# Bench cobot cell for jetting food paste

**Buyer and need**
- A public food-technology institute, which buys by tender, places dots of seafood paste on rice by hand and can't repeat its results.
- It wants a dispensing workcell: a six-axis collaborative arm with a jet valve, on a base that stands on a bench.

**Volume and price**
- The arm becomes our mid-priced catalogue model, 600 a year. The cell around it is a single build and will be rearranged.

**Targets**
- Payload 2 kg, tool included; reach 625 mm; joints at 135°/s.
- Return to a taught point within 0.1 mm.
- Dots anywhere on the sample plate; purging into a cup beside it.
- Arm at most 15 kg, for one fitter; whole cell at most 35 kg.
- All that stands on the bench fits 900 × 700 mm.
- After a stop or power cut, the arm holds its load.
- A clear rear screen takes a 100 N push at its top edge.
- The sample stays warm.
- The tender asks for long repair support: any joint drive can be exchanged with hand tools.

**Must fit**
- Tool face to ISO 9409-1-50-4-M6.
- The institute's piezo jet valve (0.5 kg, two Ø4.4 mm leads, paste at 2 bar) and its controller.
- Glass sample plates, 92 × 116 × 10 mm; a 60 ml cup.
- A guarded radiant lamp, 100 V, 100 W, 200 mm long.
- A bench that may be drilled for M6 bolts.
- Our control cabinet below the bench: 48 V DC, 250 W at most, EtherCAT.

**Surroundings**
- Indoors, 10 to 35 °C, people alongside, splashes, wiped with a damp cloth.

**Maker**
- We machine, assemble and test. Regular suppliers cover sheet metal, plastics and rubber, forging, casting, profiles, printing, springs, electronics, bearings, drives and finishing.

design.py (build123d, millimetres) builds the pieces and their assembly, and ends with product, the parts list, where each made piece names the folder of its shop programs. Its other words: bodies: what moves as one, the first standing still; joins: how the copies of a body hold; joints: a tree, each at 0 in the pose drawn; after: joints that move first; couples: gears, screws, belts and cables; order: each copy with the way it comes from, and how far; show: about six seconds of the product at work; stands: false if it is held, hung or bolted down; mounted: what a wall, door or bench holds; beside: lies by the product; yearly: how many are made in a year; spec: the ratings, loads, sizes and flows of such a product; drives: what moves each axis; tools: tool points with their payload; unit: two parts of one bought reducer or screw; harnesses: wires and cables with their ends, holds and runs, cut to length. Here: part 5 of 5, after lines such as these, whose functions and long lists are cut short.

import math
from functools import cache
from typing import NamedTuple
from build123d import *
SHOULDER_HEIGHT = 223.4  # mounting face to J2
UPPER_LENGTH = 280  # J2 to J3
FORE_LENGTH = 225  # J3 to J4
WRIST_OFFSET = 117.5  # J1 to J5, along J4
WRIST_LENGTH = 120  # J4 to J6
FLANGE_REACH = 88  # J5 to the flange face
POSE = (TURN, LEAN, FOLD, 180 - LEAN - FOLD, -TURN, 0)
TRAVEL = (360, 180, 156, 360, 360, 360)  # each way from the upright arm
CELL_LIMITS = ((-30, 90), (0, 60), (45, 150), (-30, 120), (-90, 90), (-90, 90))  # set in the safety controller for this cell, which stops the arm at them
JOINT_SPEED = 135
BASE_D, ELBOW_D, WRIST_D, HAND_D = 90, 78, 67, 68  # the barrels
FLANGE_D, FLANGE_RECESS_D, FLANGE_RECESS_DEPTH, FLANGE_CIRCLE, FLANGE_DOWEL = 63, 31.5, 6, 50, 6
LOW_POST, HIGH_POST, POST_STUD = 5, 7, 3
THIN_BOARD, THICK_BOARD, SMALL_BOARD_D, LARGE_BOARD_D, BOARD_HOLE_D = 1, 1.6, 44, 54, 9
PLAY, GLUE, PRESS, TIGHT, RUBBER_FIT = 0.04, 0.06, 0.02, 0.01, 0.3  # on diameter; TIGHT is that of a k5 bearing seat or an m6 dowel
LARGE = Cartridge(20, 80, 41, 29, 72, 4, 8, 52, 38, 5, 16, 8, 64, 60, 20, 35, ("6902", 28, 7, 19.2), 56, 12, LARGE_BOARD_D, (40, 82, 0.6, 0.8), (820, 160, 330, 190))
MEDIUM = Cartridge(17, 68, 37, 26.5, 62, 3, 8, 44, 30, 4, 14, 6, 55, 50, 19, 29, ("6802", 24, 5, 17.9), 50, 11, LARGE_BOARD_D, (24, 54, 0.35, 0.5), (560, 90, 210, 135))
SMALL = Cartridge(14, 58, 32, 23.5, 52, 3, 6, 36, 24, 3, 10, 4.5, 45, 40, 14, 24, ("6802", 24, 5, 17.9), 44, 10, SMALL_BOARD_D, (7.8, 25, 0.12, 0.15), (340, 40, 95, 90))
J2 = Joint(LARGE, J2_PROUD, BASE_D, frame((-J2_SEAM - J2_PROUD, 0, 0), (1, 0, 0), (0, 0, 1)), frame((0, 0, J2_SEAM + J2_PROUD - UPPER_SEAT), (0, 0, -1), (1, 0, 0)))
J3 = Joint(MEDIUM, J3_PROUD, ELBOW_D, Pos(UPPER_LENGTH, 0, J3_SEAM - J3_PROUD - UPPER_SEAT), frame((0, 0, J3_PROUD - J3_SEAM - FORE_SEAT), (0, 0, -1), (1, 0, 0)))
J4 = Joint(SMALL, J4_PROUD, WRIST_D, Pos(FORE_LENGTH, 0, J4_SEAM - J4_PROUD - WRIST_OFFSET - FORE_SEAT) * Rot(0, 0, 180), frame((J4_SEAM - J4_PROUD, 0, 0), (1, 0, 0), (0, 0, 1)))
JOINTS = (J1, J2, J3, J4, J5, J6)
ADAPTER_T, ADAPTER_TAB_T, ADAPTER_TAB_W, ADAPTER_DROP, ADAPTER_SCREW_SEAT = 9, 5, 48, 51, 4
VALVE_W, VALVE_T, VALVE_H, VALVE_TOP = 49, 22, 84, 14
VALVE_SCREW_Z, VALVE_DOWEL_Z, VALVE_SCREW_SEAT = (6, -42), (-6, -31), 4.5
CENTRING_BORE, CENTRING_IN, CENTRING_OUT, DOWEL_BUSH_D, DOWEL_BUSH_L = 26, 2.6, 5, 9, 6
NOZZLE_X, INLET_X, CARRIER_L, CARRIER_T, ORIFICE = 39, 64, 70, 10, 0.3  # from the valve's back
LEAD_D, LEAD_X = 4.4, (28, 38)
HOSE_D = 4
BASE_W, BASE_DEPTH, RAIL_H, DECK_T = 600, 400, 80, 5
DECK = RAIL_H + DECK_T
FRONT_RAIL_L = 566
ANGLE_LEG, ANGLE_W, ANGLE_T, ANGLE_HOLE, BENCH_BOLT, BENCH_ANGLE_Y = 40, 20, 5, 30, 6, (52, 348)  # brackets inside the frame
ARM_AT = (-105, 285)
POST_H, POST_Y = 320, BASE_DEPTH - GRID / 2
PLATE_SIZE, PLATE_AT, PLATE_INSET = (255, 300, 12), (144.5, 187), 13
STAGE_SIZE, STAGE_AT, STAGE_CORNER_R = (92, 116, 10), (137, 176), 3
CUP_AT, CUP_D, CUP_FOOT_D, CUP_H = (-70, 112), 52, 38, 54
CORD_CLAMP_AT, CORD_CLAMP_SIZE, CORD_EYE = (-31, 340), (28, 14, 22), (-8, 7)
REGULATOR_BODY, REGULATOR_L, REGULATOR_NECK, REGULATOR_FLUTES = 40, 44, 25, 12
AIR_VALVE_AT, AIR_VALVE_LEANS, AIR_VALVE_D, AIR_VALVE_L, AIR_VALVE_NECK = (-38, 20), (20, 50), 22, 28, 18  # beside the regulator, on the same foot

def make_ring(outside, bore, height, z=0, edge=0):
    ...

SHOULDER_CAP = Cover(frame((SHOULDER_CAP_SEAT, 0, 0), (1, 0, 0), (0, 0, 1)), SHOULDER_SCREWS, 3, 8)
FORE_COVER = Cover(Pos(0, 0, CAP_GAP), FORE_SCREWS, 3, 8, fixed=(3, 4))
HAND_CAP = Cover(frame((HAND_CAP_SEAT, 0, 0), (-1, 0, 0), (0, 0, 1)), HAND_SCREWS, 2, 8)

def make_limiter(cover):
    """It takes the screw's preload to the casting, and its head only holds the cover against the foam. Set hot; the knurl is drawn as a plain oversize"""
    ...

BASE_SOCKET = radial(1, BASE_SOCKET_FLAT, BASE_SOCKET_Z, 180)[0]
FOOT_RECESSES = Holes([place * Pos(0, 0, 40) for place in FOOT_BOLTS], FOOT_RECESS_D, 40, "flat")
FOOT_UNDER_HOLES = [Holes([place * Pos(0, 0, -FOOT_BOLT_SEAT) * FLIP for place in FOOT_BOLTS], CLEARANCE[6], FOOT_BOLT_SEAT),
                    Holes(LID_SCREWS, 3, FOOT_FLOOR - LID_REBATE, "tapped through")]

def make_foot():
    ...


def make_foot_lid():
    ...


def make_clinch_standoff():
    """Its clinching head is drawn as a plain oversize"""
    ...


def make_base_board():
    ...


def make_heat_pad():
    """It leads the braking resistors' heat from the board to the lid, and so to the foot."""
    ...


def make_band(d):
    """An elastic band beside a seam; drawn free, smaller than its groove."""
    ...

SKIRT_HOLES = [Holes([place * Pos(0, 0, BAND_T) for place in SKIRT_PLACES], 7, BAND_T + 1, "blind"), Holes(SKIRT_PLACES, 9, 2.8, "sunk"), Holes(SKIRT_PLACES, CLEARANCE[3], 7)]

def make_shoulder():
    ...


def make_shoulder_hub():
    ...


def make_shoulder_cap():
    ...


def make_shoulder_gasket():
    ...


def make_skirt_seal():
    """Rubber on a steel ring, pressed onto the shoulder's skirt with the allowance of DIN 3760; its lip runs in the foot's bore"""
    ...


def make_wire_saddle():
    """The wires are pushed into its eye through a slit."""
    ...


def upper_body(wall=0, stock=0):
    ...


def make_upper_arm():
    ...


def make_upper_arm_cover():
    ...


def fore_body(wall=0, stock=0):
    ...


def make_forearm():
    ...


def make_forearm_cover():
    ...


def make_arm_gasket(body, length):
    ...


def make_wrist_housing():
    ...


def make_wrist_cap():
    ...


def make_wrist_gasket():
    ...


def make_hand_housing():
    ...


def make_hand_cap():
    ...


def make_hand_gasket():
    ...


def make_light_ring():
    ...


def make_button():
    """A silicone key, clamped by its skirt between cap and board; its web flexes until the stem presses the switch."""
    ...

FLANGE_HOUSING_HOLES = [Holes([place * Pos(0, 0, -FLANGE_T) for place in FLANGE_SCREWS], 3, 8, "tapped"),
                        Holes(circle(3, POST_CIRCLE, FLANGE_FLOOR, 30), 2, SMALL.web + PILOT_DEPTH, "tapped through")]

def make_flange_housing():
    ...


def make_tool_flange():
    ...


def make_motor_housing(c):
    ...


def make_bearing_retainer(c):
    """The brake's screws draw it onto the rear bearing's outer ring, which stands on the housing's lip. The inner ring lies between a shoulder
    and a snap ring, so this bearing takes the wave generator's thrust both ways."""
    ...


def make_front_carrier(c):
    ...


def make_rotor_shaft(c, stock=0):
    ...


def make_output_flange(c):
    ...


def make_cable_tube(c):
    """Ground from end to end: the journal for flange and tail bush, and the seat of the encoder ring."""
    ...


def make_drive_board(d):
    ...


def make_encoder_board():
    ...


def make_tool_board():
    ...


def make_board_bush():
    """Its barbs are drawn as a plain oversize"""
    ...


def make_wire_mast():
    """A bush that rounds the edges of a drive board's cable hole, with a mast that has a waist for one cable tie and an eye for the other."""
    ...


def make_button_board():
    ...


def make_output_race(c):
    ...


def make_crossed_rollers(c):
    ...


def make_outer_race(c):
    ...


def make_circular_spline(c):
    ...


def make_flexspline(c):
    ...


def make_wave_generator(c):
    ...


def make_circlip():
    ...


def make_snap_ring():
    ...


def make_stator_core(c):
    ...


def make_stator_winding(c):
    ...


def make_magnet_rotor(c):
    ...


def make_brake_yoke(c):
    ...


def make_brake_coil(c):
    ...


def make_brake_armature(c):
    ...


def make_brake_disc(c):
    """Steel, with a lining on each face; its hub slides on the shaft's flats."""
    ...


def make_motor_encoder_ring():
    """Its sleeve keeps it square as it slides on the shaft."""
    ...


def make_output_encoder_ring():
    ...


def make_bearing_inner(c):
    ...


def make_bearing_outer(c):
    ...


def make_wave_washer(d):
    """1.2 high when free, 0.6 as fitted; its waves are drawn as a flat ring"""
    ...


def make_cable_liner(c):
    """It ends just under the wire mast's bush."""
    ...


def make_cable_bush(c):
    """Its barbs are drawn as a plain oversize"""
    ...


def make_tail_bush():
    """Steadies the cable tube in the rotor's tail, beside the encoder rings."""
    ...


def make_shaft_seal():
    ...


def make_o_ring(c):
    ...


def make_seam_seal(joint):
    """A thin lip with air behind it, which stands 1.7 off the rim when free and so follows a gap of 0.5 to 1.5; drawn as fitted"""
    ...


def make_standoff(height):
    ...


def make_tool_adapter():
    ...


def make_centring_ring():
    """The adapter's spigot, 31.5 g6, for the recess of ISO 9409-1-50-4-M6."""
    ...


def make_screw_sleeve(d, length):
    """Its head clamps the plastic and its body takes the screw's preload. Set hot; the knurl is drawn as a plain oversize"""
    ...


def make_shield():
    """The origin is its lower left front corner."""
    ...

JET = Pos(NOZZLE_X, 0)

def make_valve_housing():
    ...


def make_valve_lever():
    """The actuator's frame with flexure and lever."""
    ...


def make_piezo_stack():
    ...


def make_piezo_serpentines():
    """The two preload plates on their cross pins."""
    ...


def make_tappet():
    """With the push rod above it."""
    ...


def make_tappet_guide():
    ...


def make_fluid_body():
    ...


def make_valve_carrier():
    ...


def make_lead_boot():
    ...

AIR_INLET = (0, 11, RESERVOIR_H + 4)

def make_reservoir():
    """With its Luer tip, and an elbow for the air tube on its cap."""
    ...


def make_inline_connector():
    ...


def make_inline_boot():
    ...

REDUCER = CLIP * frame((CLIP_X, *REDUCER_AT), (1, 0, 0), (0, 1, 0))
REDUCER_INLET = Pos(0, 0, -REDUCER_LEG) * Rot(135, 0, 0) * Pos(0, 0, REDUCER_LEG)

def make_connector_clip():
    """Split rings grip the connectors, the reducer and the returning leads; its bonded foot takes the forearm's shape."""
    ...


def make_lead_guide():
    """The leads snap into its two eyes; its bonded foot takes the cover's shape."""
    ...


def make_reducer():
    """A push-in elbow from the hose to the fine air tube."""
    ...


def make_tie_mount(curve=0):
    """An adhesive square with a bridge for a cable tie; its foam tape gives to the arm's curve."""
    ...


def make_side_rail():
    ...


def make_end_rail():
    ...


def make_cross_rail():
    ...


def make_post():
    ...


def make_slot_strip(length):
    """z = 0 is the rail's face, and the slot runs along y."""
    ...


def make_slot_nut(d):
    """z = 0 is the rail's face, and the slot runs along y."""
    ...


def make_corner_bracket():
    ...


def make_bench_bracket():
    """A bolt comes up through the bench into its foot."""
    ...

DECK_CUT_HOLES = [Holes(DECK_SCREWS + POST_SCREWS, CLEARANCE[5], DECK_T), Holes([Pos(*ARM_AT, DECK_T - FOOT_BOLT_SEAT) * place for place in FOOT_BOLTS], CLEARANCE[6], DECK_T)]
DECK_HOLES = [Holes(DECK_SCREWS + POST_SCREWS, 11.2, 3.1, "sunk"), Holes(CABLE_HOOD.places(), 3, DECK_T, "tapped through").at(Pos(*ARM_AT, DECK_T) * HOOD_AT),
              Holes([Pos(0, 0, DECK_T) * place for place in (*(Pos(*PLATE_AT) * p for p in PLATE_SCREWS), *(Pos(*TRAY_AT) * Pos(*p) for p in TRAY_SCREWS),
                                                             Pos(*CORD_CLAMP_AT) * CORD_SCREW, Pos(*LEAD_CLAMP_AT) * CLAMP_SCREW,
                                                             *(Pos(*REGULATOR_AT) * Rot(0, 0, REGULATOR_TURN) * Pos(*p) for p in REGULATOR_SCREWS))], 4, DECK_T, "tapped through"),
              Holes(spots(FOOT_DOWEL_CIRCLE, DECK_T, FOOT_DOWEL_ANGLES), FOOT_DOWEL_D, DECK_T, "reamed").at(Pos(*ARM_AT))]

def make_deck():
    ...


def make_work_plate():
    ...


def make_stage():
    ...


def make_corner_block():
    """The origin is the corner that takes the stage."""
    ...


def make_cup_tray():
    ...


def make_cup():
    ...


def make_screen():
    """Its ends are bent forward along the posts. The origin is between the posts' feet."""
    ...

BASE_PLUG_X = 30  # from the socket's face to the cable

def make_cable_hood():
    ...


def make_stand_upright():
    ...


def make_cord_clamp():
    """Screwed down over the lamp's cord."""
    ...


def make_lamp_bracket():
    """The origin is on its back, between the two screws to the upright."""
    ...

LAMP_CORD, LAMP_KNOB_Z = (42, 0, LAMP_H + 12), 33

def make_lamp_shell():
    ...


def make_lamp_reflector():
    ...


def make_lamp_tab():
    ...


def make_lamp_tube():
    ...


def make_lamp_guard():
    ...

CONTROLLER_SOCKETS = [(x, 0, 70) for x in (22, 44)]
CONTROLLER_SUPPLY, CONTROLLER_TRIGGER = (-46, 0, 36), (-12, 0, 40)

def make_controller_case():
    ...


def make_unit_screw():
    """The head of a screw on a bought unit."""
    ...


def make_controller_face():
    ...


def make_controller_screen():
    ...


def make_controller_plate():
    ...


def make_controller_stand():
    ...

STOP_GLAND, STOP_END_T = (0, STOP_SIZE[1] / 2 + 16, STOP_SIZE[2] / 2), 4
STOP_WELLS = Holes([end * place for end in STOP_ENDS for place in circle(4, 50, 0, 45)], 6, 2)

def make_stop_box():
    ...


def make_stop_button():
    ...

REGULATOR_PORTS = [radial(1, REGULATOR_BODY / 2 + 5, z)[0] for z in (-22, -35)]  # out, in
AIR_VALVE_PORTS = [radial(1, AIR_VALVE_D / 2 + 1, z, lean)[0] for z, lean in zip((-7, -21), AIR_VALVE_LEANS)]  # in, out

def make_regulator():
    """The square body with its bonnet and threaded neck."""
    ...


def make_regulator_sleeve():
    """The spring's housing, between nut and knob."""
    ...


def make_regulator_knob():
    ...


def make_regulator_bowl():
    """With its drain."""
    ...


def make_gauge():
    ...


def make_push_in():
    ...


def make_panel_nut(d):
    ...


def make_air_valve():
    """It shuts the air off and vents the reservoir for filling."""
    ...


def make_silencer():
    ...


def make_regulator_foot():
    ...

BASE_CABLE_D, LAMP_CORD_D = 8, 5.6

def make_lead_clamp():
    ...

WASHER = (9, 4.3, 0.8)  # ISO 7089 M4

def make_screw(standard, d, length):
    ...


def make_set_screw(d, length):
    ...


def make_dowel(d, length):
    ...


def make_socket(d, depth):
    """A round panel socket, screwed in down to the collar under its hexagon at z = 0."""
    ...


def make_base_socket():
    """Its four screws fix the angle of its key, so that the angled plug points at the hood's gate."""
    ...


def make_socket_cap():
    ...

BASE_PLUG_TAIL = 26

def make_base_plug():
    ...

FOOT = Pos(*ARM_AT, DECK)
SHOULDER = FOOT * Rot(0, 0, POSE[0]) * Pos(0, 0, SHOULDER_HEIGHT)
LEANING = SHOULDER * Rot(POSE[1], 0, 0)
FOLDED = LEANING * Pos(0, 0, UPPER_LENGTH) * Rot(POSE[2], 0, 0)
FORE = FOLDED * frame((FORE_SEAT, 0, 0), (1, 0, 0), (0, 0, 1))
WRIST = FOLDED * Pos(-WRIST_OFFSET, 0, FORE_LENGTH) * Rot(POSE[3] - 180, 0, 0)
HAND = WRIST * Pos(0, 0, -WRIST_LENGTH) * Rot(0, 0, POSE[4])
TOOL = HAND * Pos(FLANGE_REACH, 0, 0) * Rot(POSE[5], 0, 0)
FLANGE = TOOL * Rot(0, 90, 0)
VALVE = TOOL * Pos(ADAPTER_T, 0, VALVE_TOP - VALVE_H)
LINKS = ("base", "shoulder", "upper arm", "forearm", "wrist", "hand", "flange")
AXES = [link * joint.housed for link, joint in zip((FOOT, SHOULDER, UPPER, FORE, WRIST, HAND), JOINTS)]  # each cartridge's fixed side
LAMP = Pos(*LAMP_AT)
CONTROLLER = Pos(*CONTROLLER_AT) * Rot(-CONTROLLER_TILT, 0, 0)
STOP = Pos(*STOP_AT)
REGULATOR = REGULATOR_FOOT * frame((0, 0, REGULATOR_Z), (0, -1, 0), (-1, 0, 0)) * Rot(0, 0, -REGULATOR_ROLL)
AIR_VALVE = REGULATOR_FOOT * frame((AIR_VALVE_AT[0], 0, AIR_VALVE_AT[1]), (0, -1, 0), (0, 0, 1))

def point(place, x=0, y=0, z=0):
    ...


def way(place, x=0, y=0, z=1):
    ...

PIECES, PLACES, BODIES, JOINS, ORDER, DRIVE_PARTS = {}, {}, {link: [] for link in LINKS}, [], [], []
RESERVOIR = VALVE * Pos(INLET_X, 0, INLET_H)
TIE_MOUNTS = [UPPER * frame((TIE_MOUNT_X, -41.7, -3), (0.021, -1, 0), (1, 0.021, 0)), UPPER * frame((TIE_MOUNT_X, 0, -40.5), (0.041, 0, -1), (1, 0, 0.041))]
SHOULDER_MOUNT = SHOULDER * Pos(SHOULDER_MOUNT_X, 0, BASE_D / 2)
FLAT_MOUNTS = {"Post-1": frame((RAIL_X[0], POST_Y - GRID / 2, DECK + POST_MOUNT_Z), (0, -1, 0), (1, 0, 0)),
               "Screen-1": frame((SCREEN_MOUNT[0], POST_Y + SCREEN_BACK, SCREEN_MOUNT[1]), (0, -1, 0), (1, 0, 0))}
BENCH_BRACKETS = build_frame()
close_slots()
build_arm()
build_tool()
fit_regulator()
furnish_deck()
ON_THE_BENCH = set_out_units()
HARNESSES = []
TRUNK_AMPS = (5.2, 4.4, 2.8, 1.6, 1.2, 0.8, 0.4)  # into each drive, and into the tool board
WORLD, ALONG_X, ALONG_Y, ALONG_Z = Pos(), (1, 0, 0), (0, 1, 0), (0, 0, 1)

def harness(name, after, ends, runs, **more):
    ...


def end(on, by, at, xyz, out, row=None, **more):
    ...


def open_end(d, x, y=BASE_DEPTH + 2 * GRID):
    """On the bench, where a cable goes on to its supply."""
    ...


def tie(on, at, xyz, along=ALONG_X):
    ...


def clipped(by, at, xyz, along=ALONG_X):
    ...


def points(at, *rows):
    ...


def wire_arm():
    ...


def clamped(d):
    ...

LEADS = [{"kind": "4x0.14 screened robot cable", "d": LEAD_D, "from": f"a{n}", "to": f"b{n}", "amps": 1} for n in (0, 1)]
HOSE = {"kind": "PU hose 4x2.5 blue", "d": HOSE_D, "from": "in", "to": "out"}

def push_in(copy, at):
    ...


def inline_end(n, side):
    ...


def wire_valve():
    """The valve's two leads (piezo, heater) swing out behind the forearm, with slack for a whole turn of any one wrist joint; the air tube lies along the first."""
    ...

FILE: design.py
def wire_extensions():
    """The leads' extensions and the air hose go down the arm together, with a loop of slack for each of J3, J2 and J1; the last two lie behind the wrist"""
    ends = {"in": push_in("Air valve fitting-2", AIR_VALVE * AIR_VALVE_PORTS[1]), "out": end("Reducer-1", "fitting", FORE * REDUCER * REDUCER_INLET, (0, 0, 0), ALONG_Z)}
    holds = {"arm": tie("Tie mount-2", TIE_MOUNTS[1], (0, 0, 10), (1, 0, 0.25)), "shoulder": tie("Tie mount-3", SHOULDER_MOUNT, (0, 0, 10)),
             "screen": tie("Flat tie mount-2", FLAT_MOUNTS["Screen-1"], (0, 0, 10), (1, 0.25, 0)), "deck": clamped(2 * LEAD_D)}
    runs = [["out", 322, *points(WORLD, (-130, 172, 600), (-160, 205, 628), (-172, 250, 590), (-172, 243, 530)), "arm",
             380, *points(WORLD, (-168, 245, 395), (-165, 305, 372), (-115, 365, 365), (-70, 325, 365)), "shoulder",
             400, *points(WORLD, (-165, 285, 390), (-185, 345, 430), (-110, 370, 410), (-80, 380, 335)), "screen",
             238, *points(WORLD, (-190, 380, 260), (-194, 375, 190), (-208, 364, 138)), "deck"],
            ["in", 420, *points(WORLD, (-400, 300, 200), (-370, 330, 250), (-300, 355, 272)), "screen"]]
    for n in (0, 1):
        ends |= {f"a{n}": inline_end(n, -1), f"b{n}": end("Controller case-1", "push-pull", CONTROLLER, CONTROLLER_SOCKETS[n], ALONG_Y, keyed=f"key {'AB'[n]}")}
        runs += [[f"a{n}", 280 + 8 * n, *points(FORE, (-15, -45, 12 * n - 26), (-42, -20, 8 * n - 28), (-46, 12, 6 * n - 34), (-20, 44, 6 * n - 40), (15, 56, 6 * n - 48)), "arm"],
                 ["deck", 310 - 12 * n, *points(Pos(12 * n, 0), (-315, 352, 102), (-358, 290, 55)), f"b{n}"]]
    harness("Valve extensions", None, ends, runs, holds=holds, cables=[*LEADS, HOSE])


def wire_air():
    out, supply = (push_in(f"Regulator fitting-{n + 1}", REGULATOR * port) for n, port in enumerate(REGULATOR_PORTS))
    harness("Air supply", None, {"in": open_end(HOSE_D, -350), "out": supply}, [["out", 310, *points(WORLD, (-345, 295, 170), (-372, 320, 140), (-362, 355, 30)), "in"]], cables=[HOSE])
    harness("Air link", None, {"in": out, "out": push_in("Air valve fitting-1", AIR_VALVE * AIR_VALVE_PORTS[0])}, [["in", 118, *points(WORLD, (-338, 284, 158), (-350, 272, 172), (-346, 258, 152)), "out"]], cables=[HOSE])


def wire_cell():
    def cord(name, start, kind, d, amps, to, via, after=None, **holds):
        harness(name, after, {"a": start, "b": open_end(d, *to)}, [["a", *via, "b"]], holds=holds, cables=[{"kind": kind, "d": d, "from": "a", "to": "b", "amps": amps}])

    cord("Base cable", end("Base plug-1", "mould", FOOT * BASE_SOCKET, (0, -BASE_PLUG_TAIL, BASE_PLUG_X), (0, -1, 0)), "4x0.75 hybrid cable", BASE_CABLE_D, TRUNK_AMPS[0], [-365],
         [80, "clamp", 214, [-312, 352, 102], [-358, 385, 42]], after="Base plug-1", clamp=clamped(BASE_CABLE_D) | {"after": "Lead clamp-1"})
    cord("Stop cable", end("Stop box-1", "mould", STOP, STOP_GLAND, ALONG_Y), "4x0.25 cable", 5, 0.1, [-304, 110], [179, [-298, -35, 16], [-304, 10, 5]])
    cord("Controller supply", end("Controller case-1", "barrel", CONTROLLER, CONTROLLER_SUPPLY, ALONG_Y), "2x0.75 cable", 5, 4, [-424, 240], [123])
    cord("Valve trigger", end("Controller case-1", "D-sub 15", CONTROLLER, CONTROLLER_TRIGGER, ALONG_Y, ALONG_X), "4x0.14 screened cable", 5, 0.1, [-390, 240], [111])
    cord("Lamp cord", end("Lamp shell-1", "mould", LAMP, LAMP_CORD, (-1, 0.1, 0.6)), "3x0.75 cable", LAMP_CORD_D, 1, [-338],
         [335, [50, 335, 277], [-5, 358, 250], [-36, 335, 195], [-42, 312, 125], "stand", 235, [-55, 368, 89], [-120, 374, 89], [-190, 364, 92], "clamp", 196, [-314, 362, 100], [-343, 385, 47]],
         stand=clipped("Cord clamp-1", Pos(*CORD_CLAMP_AT, DECK), (CORD_EYE[0], 0, CORD_EYE[1]), ALONG_Y), clamp=clamped(LAMP_CORD_D))


wire_arm()
wire_valve()
wire_extensions()
wire_air()
wire_cell()


def copies(piece, shape):
    return [location * shape for location in PLACES[piece]]


if __name__ == "__main__":
    assembly = Compound(children=[
        *copies("Side rail", make_side_rail()),  # Side rail
        *copies("Slot nut M5", make_slot_nut(5)),  # Slot nut M5
        *copies("Cross rail", make_cross_rail()),  # Cross rail
        *copies("Cap screw M5x25", make_screw("ISO4762", 5, 25)),  # Cap screw M5x25
        *copies("Slot nut M6", make_slot_nut(6)),  # Slot nut M6
        *copies("End rail", make_end_rail()),  # End rail
        *copies("Corner bracket", make_corner_bracket()),  # Corner bracket
        *copies("Cap screw M5x10", make_screw("ISO4762", 5, 10)),  # Cap screw M5x10
        *copies("Bench bracket", make_bench_bracket()),  # Bench bracket
        *copies("Deck", make_deck()),  # Deck
        *copies("Dowel 5x10", make_dowel(5, 10)),  # Dowel 5x10
        *copies("Post", make_post()),  # Post
        *copies("Slot strip 400", make_slot_strip(BASE_DEPTH)),  # Slot strip 400
        *copies("Slot strip 566", make_slot_strip(FRONT_RAIL_L)),  # Slot strip 566
        *copies("Slot strip 320", make_slot_strip(POST_H)),  # Slot strip 320
        *copies("Sunk screw M5x16", make_screw("ISO10642", 5, 16)),  # Sunk screw M5x16
        *copies("Sunk screw M5x10", make_screw("ISO10642", 5, 10)),  # Sunk screw M5x10
        *copies("Foot", make_foot()),  # Foot
        *copies("Base socket", make_base_socket()),  # Base socket
        *copies("Cap screw M2.5x6", make_screw("ISO4762", 2.5, 6)),  # Cap screw M2.5x6
        *copies("Cap screw M4x6", make_screw("ISO4762", 4, 6)),  # Cap screw M4x6
        *copies("Motor housing 20", make_motor_housing(LARGE)),  # Motor housing 20
        *copies("Wave washer 28", make_wave_washer(28)),  # Wave washer 28
        *copies("Set screw M2x3", make_set_screw(2, 3)),  # Set screw M2x3
        *copies("Stator winding 20", make_stator_winding(LARGE)),  # Stator winding 20
        *copies("Stator core 20", make_stator_core(LARGE)),  # Stator core 20
        *copies("Rotor shaft 20", make_rotor_shaft(LARGE)),  # Rotor shaft 20
        *copies("Tail bush", make_tail_bush()),  # Tail bush
        *copies("Magnet rotor 20", make_magnet_rotor(LARGE)),  # Magnet rotor 20
        *copies("Bearing 6902 inner", make_bearing_inner(LARGE)),  # Bearing 6902 inner
        *copies("Bearing 6902 outer", make_bearing_outer(LARGE)),  # Bearing 6902 outer
        *copies("Front carrier 20", make_front_carrier(LARGE)),  # Front carrier 20
        *copies("Shaft seal", make_shaft_seal()),  # Shaft seal
        *copies("Gear O-ring 20", make_o_ring(LARGE)),  # Gear O-ring 20
        *copies("Wave generator 20", make_wave_generator(LARGE)),  # Wave generator 20
        *copies("Circlip", make_circlip()),  # Circlip
        *copies("Flexspline 20", make_flexspline(LARGE)),  # Flexspline 20
        *copies("Output race 20", make_output_race(LARGE)),  # Output race 20
        *copies("Circular spline 20", make_circular_spline(LARGE)),  # Circular spline 20
        *copies("Outer race 20", make_outer_race(LARGE)),  # Outer race 20
        *copies("Crossed rollers 20", make_crossed_rollers(LARGE)),  # Crossed rollers 20
        *copies("Cap screw M2x16", make_screw("ISO4762", 2, 16)),  # Cap screw M2x16
        *copies("Snap ring", make_snap_ring()),  # Snap ring
        *copies("Bearing retainer 28", make_bearing_retainer(LARGE)),  # Bearing retainer 28
        *copies("Cap screw M2.5x20", make_screw("ISO4762", 2.5, 20)),  # Cap screw M2.5x20
        *copies("Brake yoke 20", make_brake_yoke(LARGE)),  # Brake yoke 20
        *copies("Brake coil 20", make_brake_coil(LARGE)),  # Brake coil 20
        *copies("Brake armature 20", make_brake_armature(LARGE)),  # Brake armature 20
        *copies("Brake disc 20", make_brake_disc(LARGE)),  # Brake disc 20
        *copies("Cap screw M2.5x16", make_screw("ISO4762", 2.5, 16)),  # Cap screw M2.5x16
        *copies("Motor encoder ring", make_motor_encoder_ring()),  # Motor encoder ring
        *copies("Set screw M2x6", make_set_screw(2, 6)),  # Set screw M2x6
        *copies("Output flange 20", make_output_flange(LARGE)),  # Output flange 20
        *copies("Cable tube 20", make_cable_tube(LARGE)),  # Cable tube 20
        *copies("Cable liner 20", make_cable_liner(LARGE)),  # Cable liner 20
        *copies("Dowel 3x10", make_dowel(3, 10)),  # Dowel 3x10
        *copies("Standoff 5", make_standoff(LOW_POST)),  # Standoff 5
        *copies("Encoder board", make_encoder_board()),  # Encoder board
        *copies("Standoff 7", make_standoff(HIGH_POST)),  # Standoff 7
        *copies("Output encoder ring", make_output_encoder_ring()),  # Output encoder ring
        *copies("Drive board 54", make_drive_board(LARGE_BOARD_D)),  # Drive board 54
        *copies("Cap screw M2x5", make_screw("ISO4762", 2, 5)),  # Cap screw M2x5
        *copies("Wire mast", make_wire_mast()),  # Wire mast
        *copies("Cap screw M4x25", make_screw("ISO4762", 4, 25)),  # Cap screw M4x25
        *copies("Shoulder hub", make_shoulder_hub()),  # Shoulder hub
        *copies("Cable bush 20", make_cable_bush(LARGE)),  # Cable bush 20
        *copies("Cap screw M5x16", make_screw("ISO4762", 5, 16)),  # Cap screw M5x16
        *copies("Dowel 6x10", make_dowel(6, 10)),  # Dowel 6x10
        *copies("Shoulder", make_shoulder()),  # Shoulder
        *copies("Skirt seal", make_skirt_seal()),  # Skirt seal
        *copies("Sunk screw M3x10", make_screw("ISO10642", 3, 10)),  # Sunk screw M3x10
        *copies("Base band", make_band(BASE_D)),  # Base band
        *copies("Upper arm", make_upper_arm()),  # Upper arm

        *copies("Seam seal 20", make_seam_seal(J2)),  # Seam seal 20
        *copies("Wire saddle", make_wire_saddle()),  # Wire saddle
        *copies("Button screw M3x6", make_screw("ISO7380", 3, 6)),  # Button screw M3x6
        *copies("Motor housing 17", make_motor_housing(MEDIUM)),  # Motor housing 17
        *copies("Wave washer 24", make_wave_washer(24)),  # Wave washer 24
        *copies("Stator winding 17", make_stator_winding(MEDIUM)),  # Stator winding 17
        *copies("Stator core 17", make_stator_core(MEDIUM)),  # Stator core 17
        *copies("Rotor shaft 17", make_rotor_shaft(MEDIUM)),  # Rotor shaft 17
        *copies("Magnet rotor 17", make_magnet_rotor(MEDIUM)),  # Magnet rotor 17
        *copies("Bearing 6802 inner", make_bearing_inner(SMALL)),  # Bearing 6802 inner
        *copies("Bearing 6802 outer", make_bearing_outer(SMALL)),  # Bearing 6802 outer
        *copies("Front carrier 17", make_front_carrier(MEDIUM)),  # Front carrier 17
        *copies("Gear O-ring 17", make_o_ring(MEDIUM)),  # Gear O-ring 17
        *copies("Wave generator 17", make_wave_generator(MEDIUM)),  # Wave generator 17
        *copies("Flexspline 17", make_flexspline(MEDIUM)),  # Flexspline 17
        *copies("Output race 17", make_output_race(MEDIUM)),  # Output race 17
        *copies("Circular spline 17", make_circular_spline(MEDIUM)),  # Circular spline 17
        *copies("Outer race 17", make_outer_race(MEDIUM)),  # Outer race 17
        *copies("Crossed rollers 17", make_crossed_rollers(MEDIUM)),  # Crossed rollers 17
        *copies("Bearing retainer 24", make_bearing_retainer(SMALL)),  # Bearing retainer 24
        *copies("Brake yoke 17", make_brake_yoke(MEDIUM)),  # Brake yoke 17
        *copies("Brake coil 17", make_brake_coil(MEDIUM)),  # Brake coil 17
        *copies("Brake armature 17", make_brake_armature(MEDIUM)),  # Brake armature 17
        *copies("Brake disc 17", make_brake_disc(MEDIUM)),  # Brake disc 17
        *copies("Output flange 17", make_output_flange(MEDIUM)),  # Output flange 17
        *copies("Cable tube 17", make_cable_tube(MEDIUM)),  # Cable tube 17
        *copies("Cable liner 17", make_cable_liner(MEDIUM)),  # Cable liner 17
        *copies("Elbow drive board", make_drive_board(LARGE_BOARD_D)),  # Elbow drive board
        *copies("Cap screw M3x25", make_screw("ISO4762", 3, 25)),  # Cap screw M3x25
        *copies("Forearm", make_forearm()),  # Forearm
        *copies("Seam seal 17", make_seam_seal(J3)),  # Seam seal 17
        *copies("Cable bush 17", make_cable_bush(MEDIUM)),  # Cable bush 17
        *copies("Cap screw M4x14", make_screw("ISO4762", 4, 14)),  # Cap screw M4x14
        *copies("Motor housing 14", make_motor_housing(SMALL)),  # Motor housing 14
        *copies("Stator winding 14", make_stator_winding(SMALL)),  # Stator winding 14
        *copies("Stator core 14", make_stator_core(SMALL)),  # Stator core 14
        *copies("Rotor shaft 14", make_rotor_shaft(SMALL)),  # Rotor shaft 14
        *copies("Magnet rotor 14", make_magnet_rotor(SMALL)),  # Magnet rotor 14
        *copies("Front carrier 14", make_front_carrier(SMALL)),  # Front carrier 14
        *copies("Gear O-ring 14", make_o_ring(SMALL)),  # Gear O-ring 14
        *copies("Wave generator 14", make_wave_generator(SMALL)),  # Wave generator 14
        *copies("Flexspline 14", make_flexspline(SMALL)),  # Flexspline 14
        *copies("Output race 14", make_output_race(SMALL)),  # Output race 14
        *copies("Circular spline 14", make_circular_spline(SMALL)),  # Circular spline 14
        *copies("Outer race 14", make_outer_race(SMALL)),  # Outer race 14
        *copies("Crossed rollers 14", make_crossed_rollers(SMALL)),  # Crossed rollers 14
        *copies("Brake yoke 14", make_brake_yoke(SMALL)),  # Brake yoke 14
        *copies("Brake coil 14", make_brake_coil(SMALL)),  # Brake coil 14
        *copies("Brake armature 14", make_brake_armature(SMALL)),  # Brake armature 14
        *copies("Brake disc 14", make_brake_disc(SMALL)),  # Brake disc 14
        *copies("Output flange 14", make_output_flange(SMALL)),  # Output flange 14
        *copies("Cable tube 14", make_cable_tube(SMALL)),  # Cable tube 14
        *copies("Cable liner 14", make_cable_liner(SMALL)),  # Cable liner 14
        *copies("Drive board 44", make_drive_board(SMALL_BOARD_D)),  # Drive board 44
        *copies("Wrist housing", make_wrist_housing()),  # Wrist housing
        *copies("Seam seal 14", make_seam_seal(J4)),  # Seam seal 14
        *copies("Cable bush 14", make_cable_bush(SMALL)),  # Cable bush 14
        *copies("Cap screw M3x10", make_screw("ISO4762", 3, 10)),  # Cap screw M3x10
        *copies("Hand housing", make_hand_housing()),  # Hand housing
        *copies("Hand drive board", make_drive_board(SMALL_BOARD_D)),  # Hand drive board
        *copies("Flange housing", make_flange_housing()),  # Flange housing
        *copies("Flange band", make_band(HAND_D)),  # Flange band
        *copies("Tool socket", make_socket(8, 6)),  # Tool socket
        *copies("Socket cap", make_socket_cap()),  # Socket cap
        *copies("Tool board", make_tool_board()),  # Tool board
        *copies("Board bush", make_board_bush()),  # Board bush
        *copies("Cap screw M2x4", make_screw("ISO4762", 2, 4)),  # Cap screw M2x4
        *copies("Dowel 4x10", make_dowel(4, 10)),  # Dowel 4x10
        *copies("Tool flange", make_tool_flange()),  # Tool flange
        *copies("Cap screw M3x12", make_screw("ISO4762", 3, 12)),  # Cap screw M3x12
        *copies("Hand cap", make_hand_cap()),  # Hand cap
        *copies("Hand cap gasket", make_hand_gasket()),  # Hand cap gasket
        *copies("Button", make_button()),  # Button
        *copies("Button board", make_button_board()),  # Button board
        *copies("Tapping screw 2.2x6.5", make_screw("TAPPING", 2.2, 6.5)),  # Tapping screw 2.2x6.5
        *copies("Limiter 3.4", make_limiter(HAND_CAP)),  # Limiter 3.4
        *copies("Cap screw M2x8", make_screw("ISO4762", 2, 8)),  # Cap screw M2x8
        *copies("Light ring", make_light_ring()),  # Light ring
        *copies("Wrist cap", make_wrist_cap()),  # Wrist cap
        *copies("Wrist cap gasket", make_wrist_gasket()),  # Wrist cap gasket
        *copies("Forearm cover", make_forearm_cover()),  # Forearm cover
        *copies("Forearm cover gasket", make_arm_gasket(fore_body, FORE_LENGTH)),  # Forearm cover gasket
        *copies("Limiter 5.7", make_limiter(FORE_COVER)),  # Limiter 5.7
        *copies("Cap screw M3x8", make_screw("ISO4762", 3, 8)),  # Cap screw M3x8
        *copies("Upper arm cover", make_upper_arm_cover()),  # Upper arm cover
        *copies("Upper arm cover gasket", make_arm_gasket(upper_body, UPPER_LENGTH)),  # Upper arm cover gasket
        *copies("Shoulder cap", make_shoulder_cap()),  # Shoulder cap
        *copies("Shoulder cap gasket", make_shoulder_gasket()),  # Shoulder cap gasket
        *copies("Limiter 4.9", make_limiter(SHOULDER_CAP)),  # Limiter 4.9
        *copies("Foot lid", make_foot_lid()),  # Foot lid
        *copies("Heat pad", make_heat_pad()),  # Heat pad
        *copies("Clinch standoff", make_clinch_standoff()),  # Clinch standoff
        *copies("Base board", make_base_board()),  # Base board
        *copies("Cap screw M2.5x5", make_screw("ISO4762", 2.5, 5)),  # Cap screw M2.5x5
        *copies("Cap screw M6x25", make_screw("ISO4762", 6, 25)),  # Cap screw M6x25
        *copies("Base plug", make_base_plug()),  # Base plug
        *copies("Cable hood", make_cable_hood()),  # Cable hood
        *copies("Cap screw M3x6", make_screw("ISO4762", 3, 6)),  # Cap screw M3x6
        *copies("Tool adapter", make_tool_adapter()),  # Tool adapter
        *copies("Insert M3", make_ring(4, 3, 4, -4)),  # Insert M3
        *copies("Screw sleeve M6", make_screw_sleeve(6, ADAPTER_SCREW_SEAT)),  # Screw sleeve M6
        *copies("Screw sleeve M4", make_screw_sleeve(4, VALVE_SCREW_SEAT)),  # Screw sleeve M4
        *copies("Centring ring", make_centring_ring()),  # Centring ring
        *copies("Dowel bush", make_ring(DOWEL_BUSH_D, FLANGE_DOWEL + 2 * TIGHT, DOWEL_BUSH_L, edge=0.3)),  # Dowel bush
        *copies("Valve housing", make_valve_housing()),  # Valve housing
        *copies("Valve lever", make_valve_lever()),  # Valve lever
        *copies("Piezo stack", make_piezo_stack()),  # Piezo stack
        *copies("Piezo serpentines", make_piezo_serpentines()),  # Piezo serpentines
        *copies("Tappet", make_tappet()),  # Tappet
        *copies("Tappet guide", make_tappet_guide()),  # Tappet guide
        *copies("Fluid body", make_fluid_body()),  # Fluid body
        *copies("Valve carrier", make_valve_carrier()),  # Valve carrier
        *copies("Lead boot", make_lead_boot()),  # Lead boot
        *copies("Cap screw M4x10", make_screw("ISO4762", 4, 10)),  # Cap screw M4x10
        *copies("Dowel 6x12", make_dowel(6, 12)),  # Dowel 6x12
        *copies("Cap screw M6x12", make_screw("ISO4762", 6, 12)),  # Cap screw M6x12
        *copies("Reservoir", make_reservoir()),  # Reservoir
        *copies("Shield", make_shield()),  # Shield
        *copies("Button screw M3x5", make_screw("ISO7380", 3, 5)),  # Button screw M3x5
        *copies("Connector clip", make_connector_clip()),  # Connector clip
        *copies("Lead guide", make_lead_guide()),  # Lead guide
        *copies("Reducer", make_reducer()),  # Reducer
        *copies("Inline boot", make_inline_boot()),  # Inline boot
        *copies("Inline connector", make_inline_connector()),  # Inline connector
        *copies("Tie mount", make_tie_mount(44)),  # Tie mount
        *copies("Slot nut M4", make_slot_nut(4)),  # Slot nut M4
        *copies("Screen", make_screen()),  # Screen
        *copies("Washer M4", make_ring(*WASHER)),  # Washer M4
        *copies("Cap screw M4x8", make_screw("ISO4762", 4, 8)),  # Cap screw M4x8
        *copies("Flat tie mount", make_tie_mount()),  # Flat tie mount
        *copies("Work plate", make_work_plate()),  # Work plate
        *copies("Cap screw M4x12", make_screw("ISO4762", 4, 12)),  # Cap screw M4x12
        *copies("Corner block", make_corner_block()),  # Corner block
        *copies("Cap screw M3x16", make_screw("ISO4762", 3, 16)),  # Cap screw M3x16
        *copies("Stage", make_stage()),  # Stage
        *copies("Cup tray", make_cup_tray()),  # Cup tray
        *copies("Cup", make_cup()),  # Cup
        *copies("Cord clamp", make_cord_clamp()),  # Cord clamp
        *copies("Cap screw M4x20", make_screw("ISO4762", 4, 20)),  # Cap screw M4x20
        *copies("Stand upright", make_stand_upright()),  # Stand upright
        *copies("Lamp bracket", make_lamp_bracket()),  # Lamp bracket
        *copies("Lamp tab", make_lamp_tab()),  # Lamp tab
        *copies("Lamp shell", make_lamp_shell()),  # Lamp shell
        *copies("Lamp reflector", make_lamp_reflector()),  # Lamp reflector
        *copies("Lamp tube", make_lamp_tube()),  # Lamp tube
        *copies("Lamp guard", make_lamp_guard()),  # Lamp guard
        *copies("Lead clamp", make_lead_clamp()),  # Lead clamp
        *copies("Stop box", make_stop_box()),  # Stop box
        *copies("Stop collar", make_ring(38, 18, 0.8)),  # Stop collar
        *copies("Stop button", make_stop_button()),  # Stop button
        *copies("Stop box screw", make_unit_screw()),  # Stop box screw
        *copies("Controller stand", make_controller_stand()),  # Controller stand
        *copies("Controller case", make_controller_case()),  # Controller case
        *copies("Controller face", make_controller_face()),  # Controller face
        *copies("Controller screen", make_controller_screen()),  # Controller screen
        *copies("Controller plate", make_controller_plate()),  # Controller plate
        *copies("Controller screw", make_unit_screw()),  # Controller screw
        *copies("Regulator", make_regulator()),  # Regulator
        *copies("Regulator sleeve", make_regulator_sleeve()),  # Regulator sleeve
        *copies("Regulator knob", make_regulator_knob()),  # Regulator knob
        *copies("Regulator bowl", make_regulator_bowl()),  # Regulator bowl
        *copies("Regulator fitting", make_push_in()),  # Regulator fitting
        *copies("Gauge", make_gauge()),  # Gauge
        *copies("Panel nut 25", make_panel_nut(REGULATOR_NECK)),  # Panel nut 25
        *copies("Air valve", make_air_valve()),  # Air valve
        *copies("Air valve fitting", make_push_in()),  # Air valve fitting
        *copies("Silencer", make_silencer()),  # Silencer
        *copies("Panel nut 18", make_panel_nut(AIR_VALVE_NECK)),  # Panel nut 18
        *copies("Regulator foot", make_regulator_foot()),  # Regulator foot
    ])

# ================================================================ Product
AXIS_WAYS = [way(SHOULDER), way(LEANING, 1, 0, 0), way(FOLDED, 1, 0, 0), way(WRIST, 1, 0, 0), way(HAND), way(TOOL, 1, 0, 0)]
GEAR_RATIO, JET_YAW = 100, 55
CLEAR_FOR = {3: {"J3": -POSE[2], "J5": -125 - POSE[4]}, 4: {"J3": -POSE[2]}}  # J4 and J5 go round only with the elbow straight, J4 with the valve turned outward too: else it strikes the arm


def nozzle_at(x, y, z, yaw=JET_YAW, tilt=0):
    """The moves of the six joints that bring the nozzle to a point."""
    out = FLANGE_REACH + ADAPTER_T + NOZZLE_X
    x, y = x - out * math.cos(math.radians(yaw)) - ARM_AT[0], y - out * math.sin(math.radians(yaw)) - ARM_AT[1]
    ahead = math.sqrt(x * x + y * y - WRIST_OFFSET**2)
    turn = math.degrees(math.atan2(x, -y) + math.atan2(WRIST_OFFSET, ahead))
    rise = z + CARRIER_T + VALVE_H - VALVE_TOP + WRIST_LENGTH - DECK - SHOULDER_HEIGHT
    fold = math.acos((ahead**2 + rise**2 - UPPER_LENGTH**2 - FORE_LENGTH**2) / (2 * UPPER_LENGTH * FORE_LENGTH))
    lean = math.degrees(math.atan2(ahead, rise) - math.atan2(FORE_LENGTH * math.sin(fold), UPPER_LENGTH + FORE_LENGTH * math.cos(fold)))
    angles = (turn, lean, math.degrees(fold), 180 - lean - math.degrees(fold), yaw - turn, tilt)
    assert all(low <= angle <= high for angle, (low, high) in zip(angles, CELL_LIMITS))
    return {f"J{k + 1}": round(angle - POSE[k], 1) for k, angle in enumerate(angles)}


JET_HEIGHT = DECK + PLATE_SIZE[2] + STAGE_SIZE[2] + 8
PATTERN = [(STAGE_AT[0] + x, STAGE_AT[1] + y) for x, y in ((-30, -35), (30, -35), (30, 35), (-30, 35))]

product = {
    "name": "Cobot dispensing workcell",
    "yearly": 600,  # arms of this model; the cell round the arm is a one-off
    "pieces": PIECES,
    "bodies": BODIES,
    "joins": JOINS,
    "joints": [
        *({"name": f"J{k + 1}", "type": "hinge", "on": LINKS[k], "moves": LINKS[k + 1], "at": point(AXES[k], z=JOINTS[k].cartridge.bolt_seat / 2), "axis": AXIS_WAYS[k],
           "range": [-TRAVEL[k] - POSE[k], TRAVEL[k] - POSE[k]], **({"after": CLEAR_FOR[k]} if k in CLEAR_FOR else {})} for k in range(6)),
        *({"name": f"J{k + 1} rotor", "type": "hinge", "on": LINKS[k], "moves": f"J{k + 1} rotor", "at": point(AXES[k], z=JOINTS[k].cartridge.front_bearing + 2), "axis": AXIS_WAYS[k]} for k in range(6)),
    ],
    "couples": [{"follows": f"J{k + 1} rotor", "drive": f"J{k + 1}", "ratio": -GEAR_RATIO, "between": [parts["cam"], parts["cup"]], "unit": True} for k, parts in enumerate(DRIVE_PARTS)],
    "drives": [{"joint": f"J{k + 1}", "by": [parts["core"], parts["magnets"]], "rated": JOINTS[k].cartridge.torque[0], "peak": JOINTS[k].cartridge.torque[1], "speed": JOINT_SPEED, "brake": True}
               for k, parts in enumerate(DRIVE_PARTS)],
    "tools": [{"on": "Tool flange-1", "at": point(FLANGE), "payload_kg": 2}],
    "harnesses": HARNESSES,  # the ranges above are the bare arm's; for screen, posts and the outside leads the cell works within CELL_LIMITS
    "order": ORDER,
    "stands": False,
    "mounted": BENCH_BRACKETS,
    "beside": ON_THE_BENCH,
    "show": [
        {"move": nozzle_at(*CUP_AT, DECK + CUP_H + 10, yaw=0), "seconds": 0.8},
        {"move": nozzle_at(60, -10, 300, yaw=20, tilt=-40), "seconds": 1.2},
        {"move": nozzle_at(*PATTERN[0], JET_HEIGHT + 40), "seconds": 1.2},
        *({"move": nozzle_at(*corner, JET_HEIGHT), "seconds": 0.4, "steady": True} for corner in PATTERN + PATTERN[:1]),
        {"move": nozzle_at(STAGE_AT[0] - 60, 90, JET_HEIGHT + 80), "seconds": 0.5},
        {"move": {f"J{k + 1}": 0 for k in range(6)}, "seconds": 1},
    ],
    "spec": {"grams": 26500,  # the arm's 11 kg, and an estimate of 15.5 kg for base, valve, lamp and controller
             "volts": 48, "watts": 250, "mates": [["Tool flange-1", "PCD 50"], *([bracket, f"M{BENCH_BOLT}"] for bracket in BENCH_BRACKETS)],
             "flows": [{"of": "food paste", "bar": 2, "in": point(RESERVOIR, 0, AIR_INLET[1] - 1, AIR_INLET[2]), "out": point(VALVE * JET, z=-10.2), "bore": 0.1}]},
}
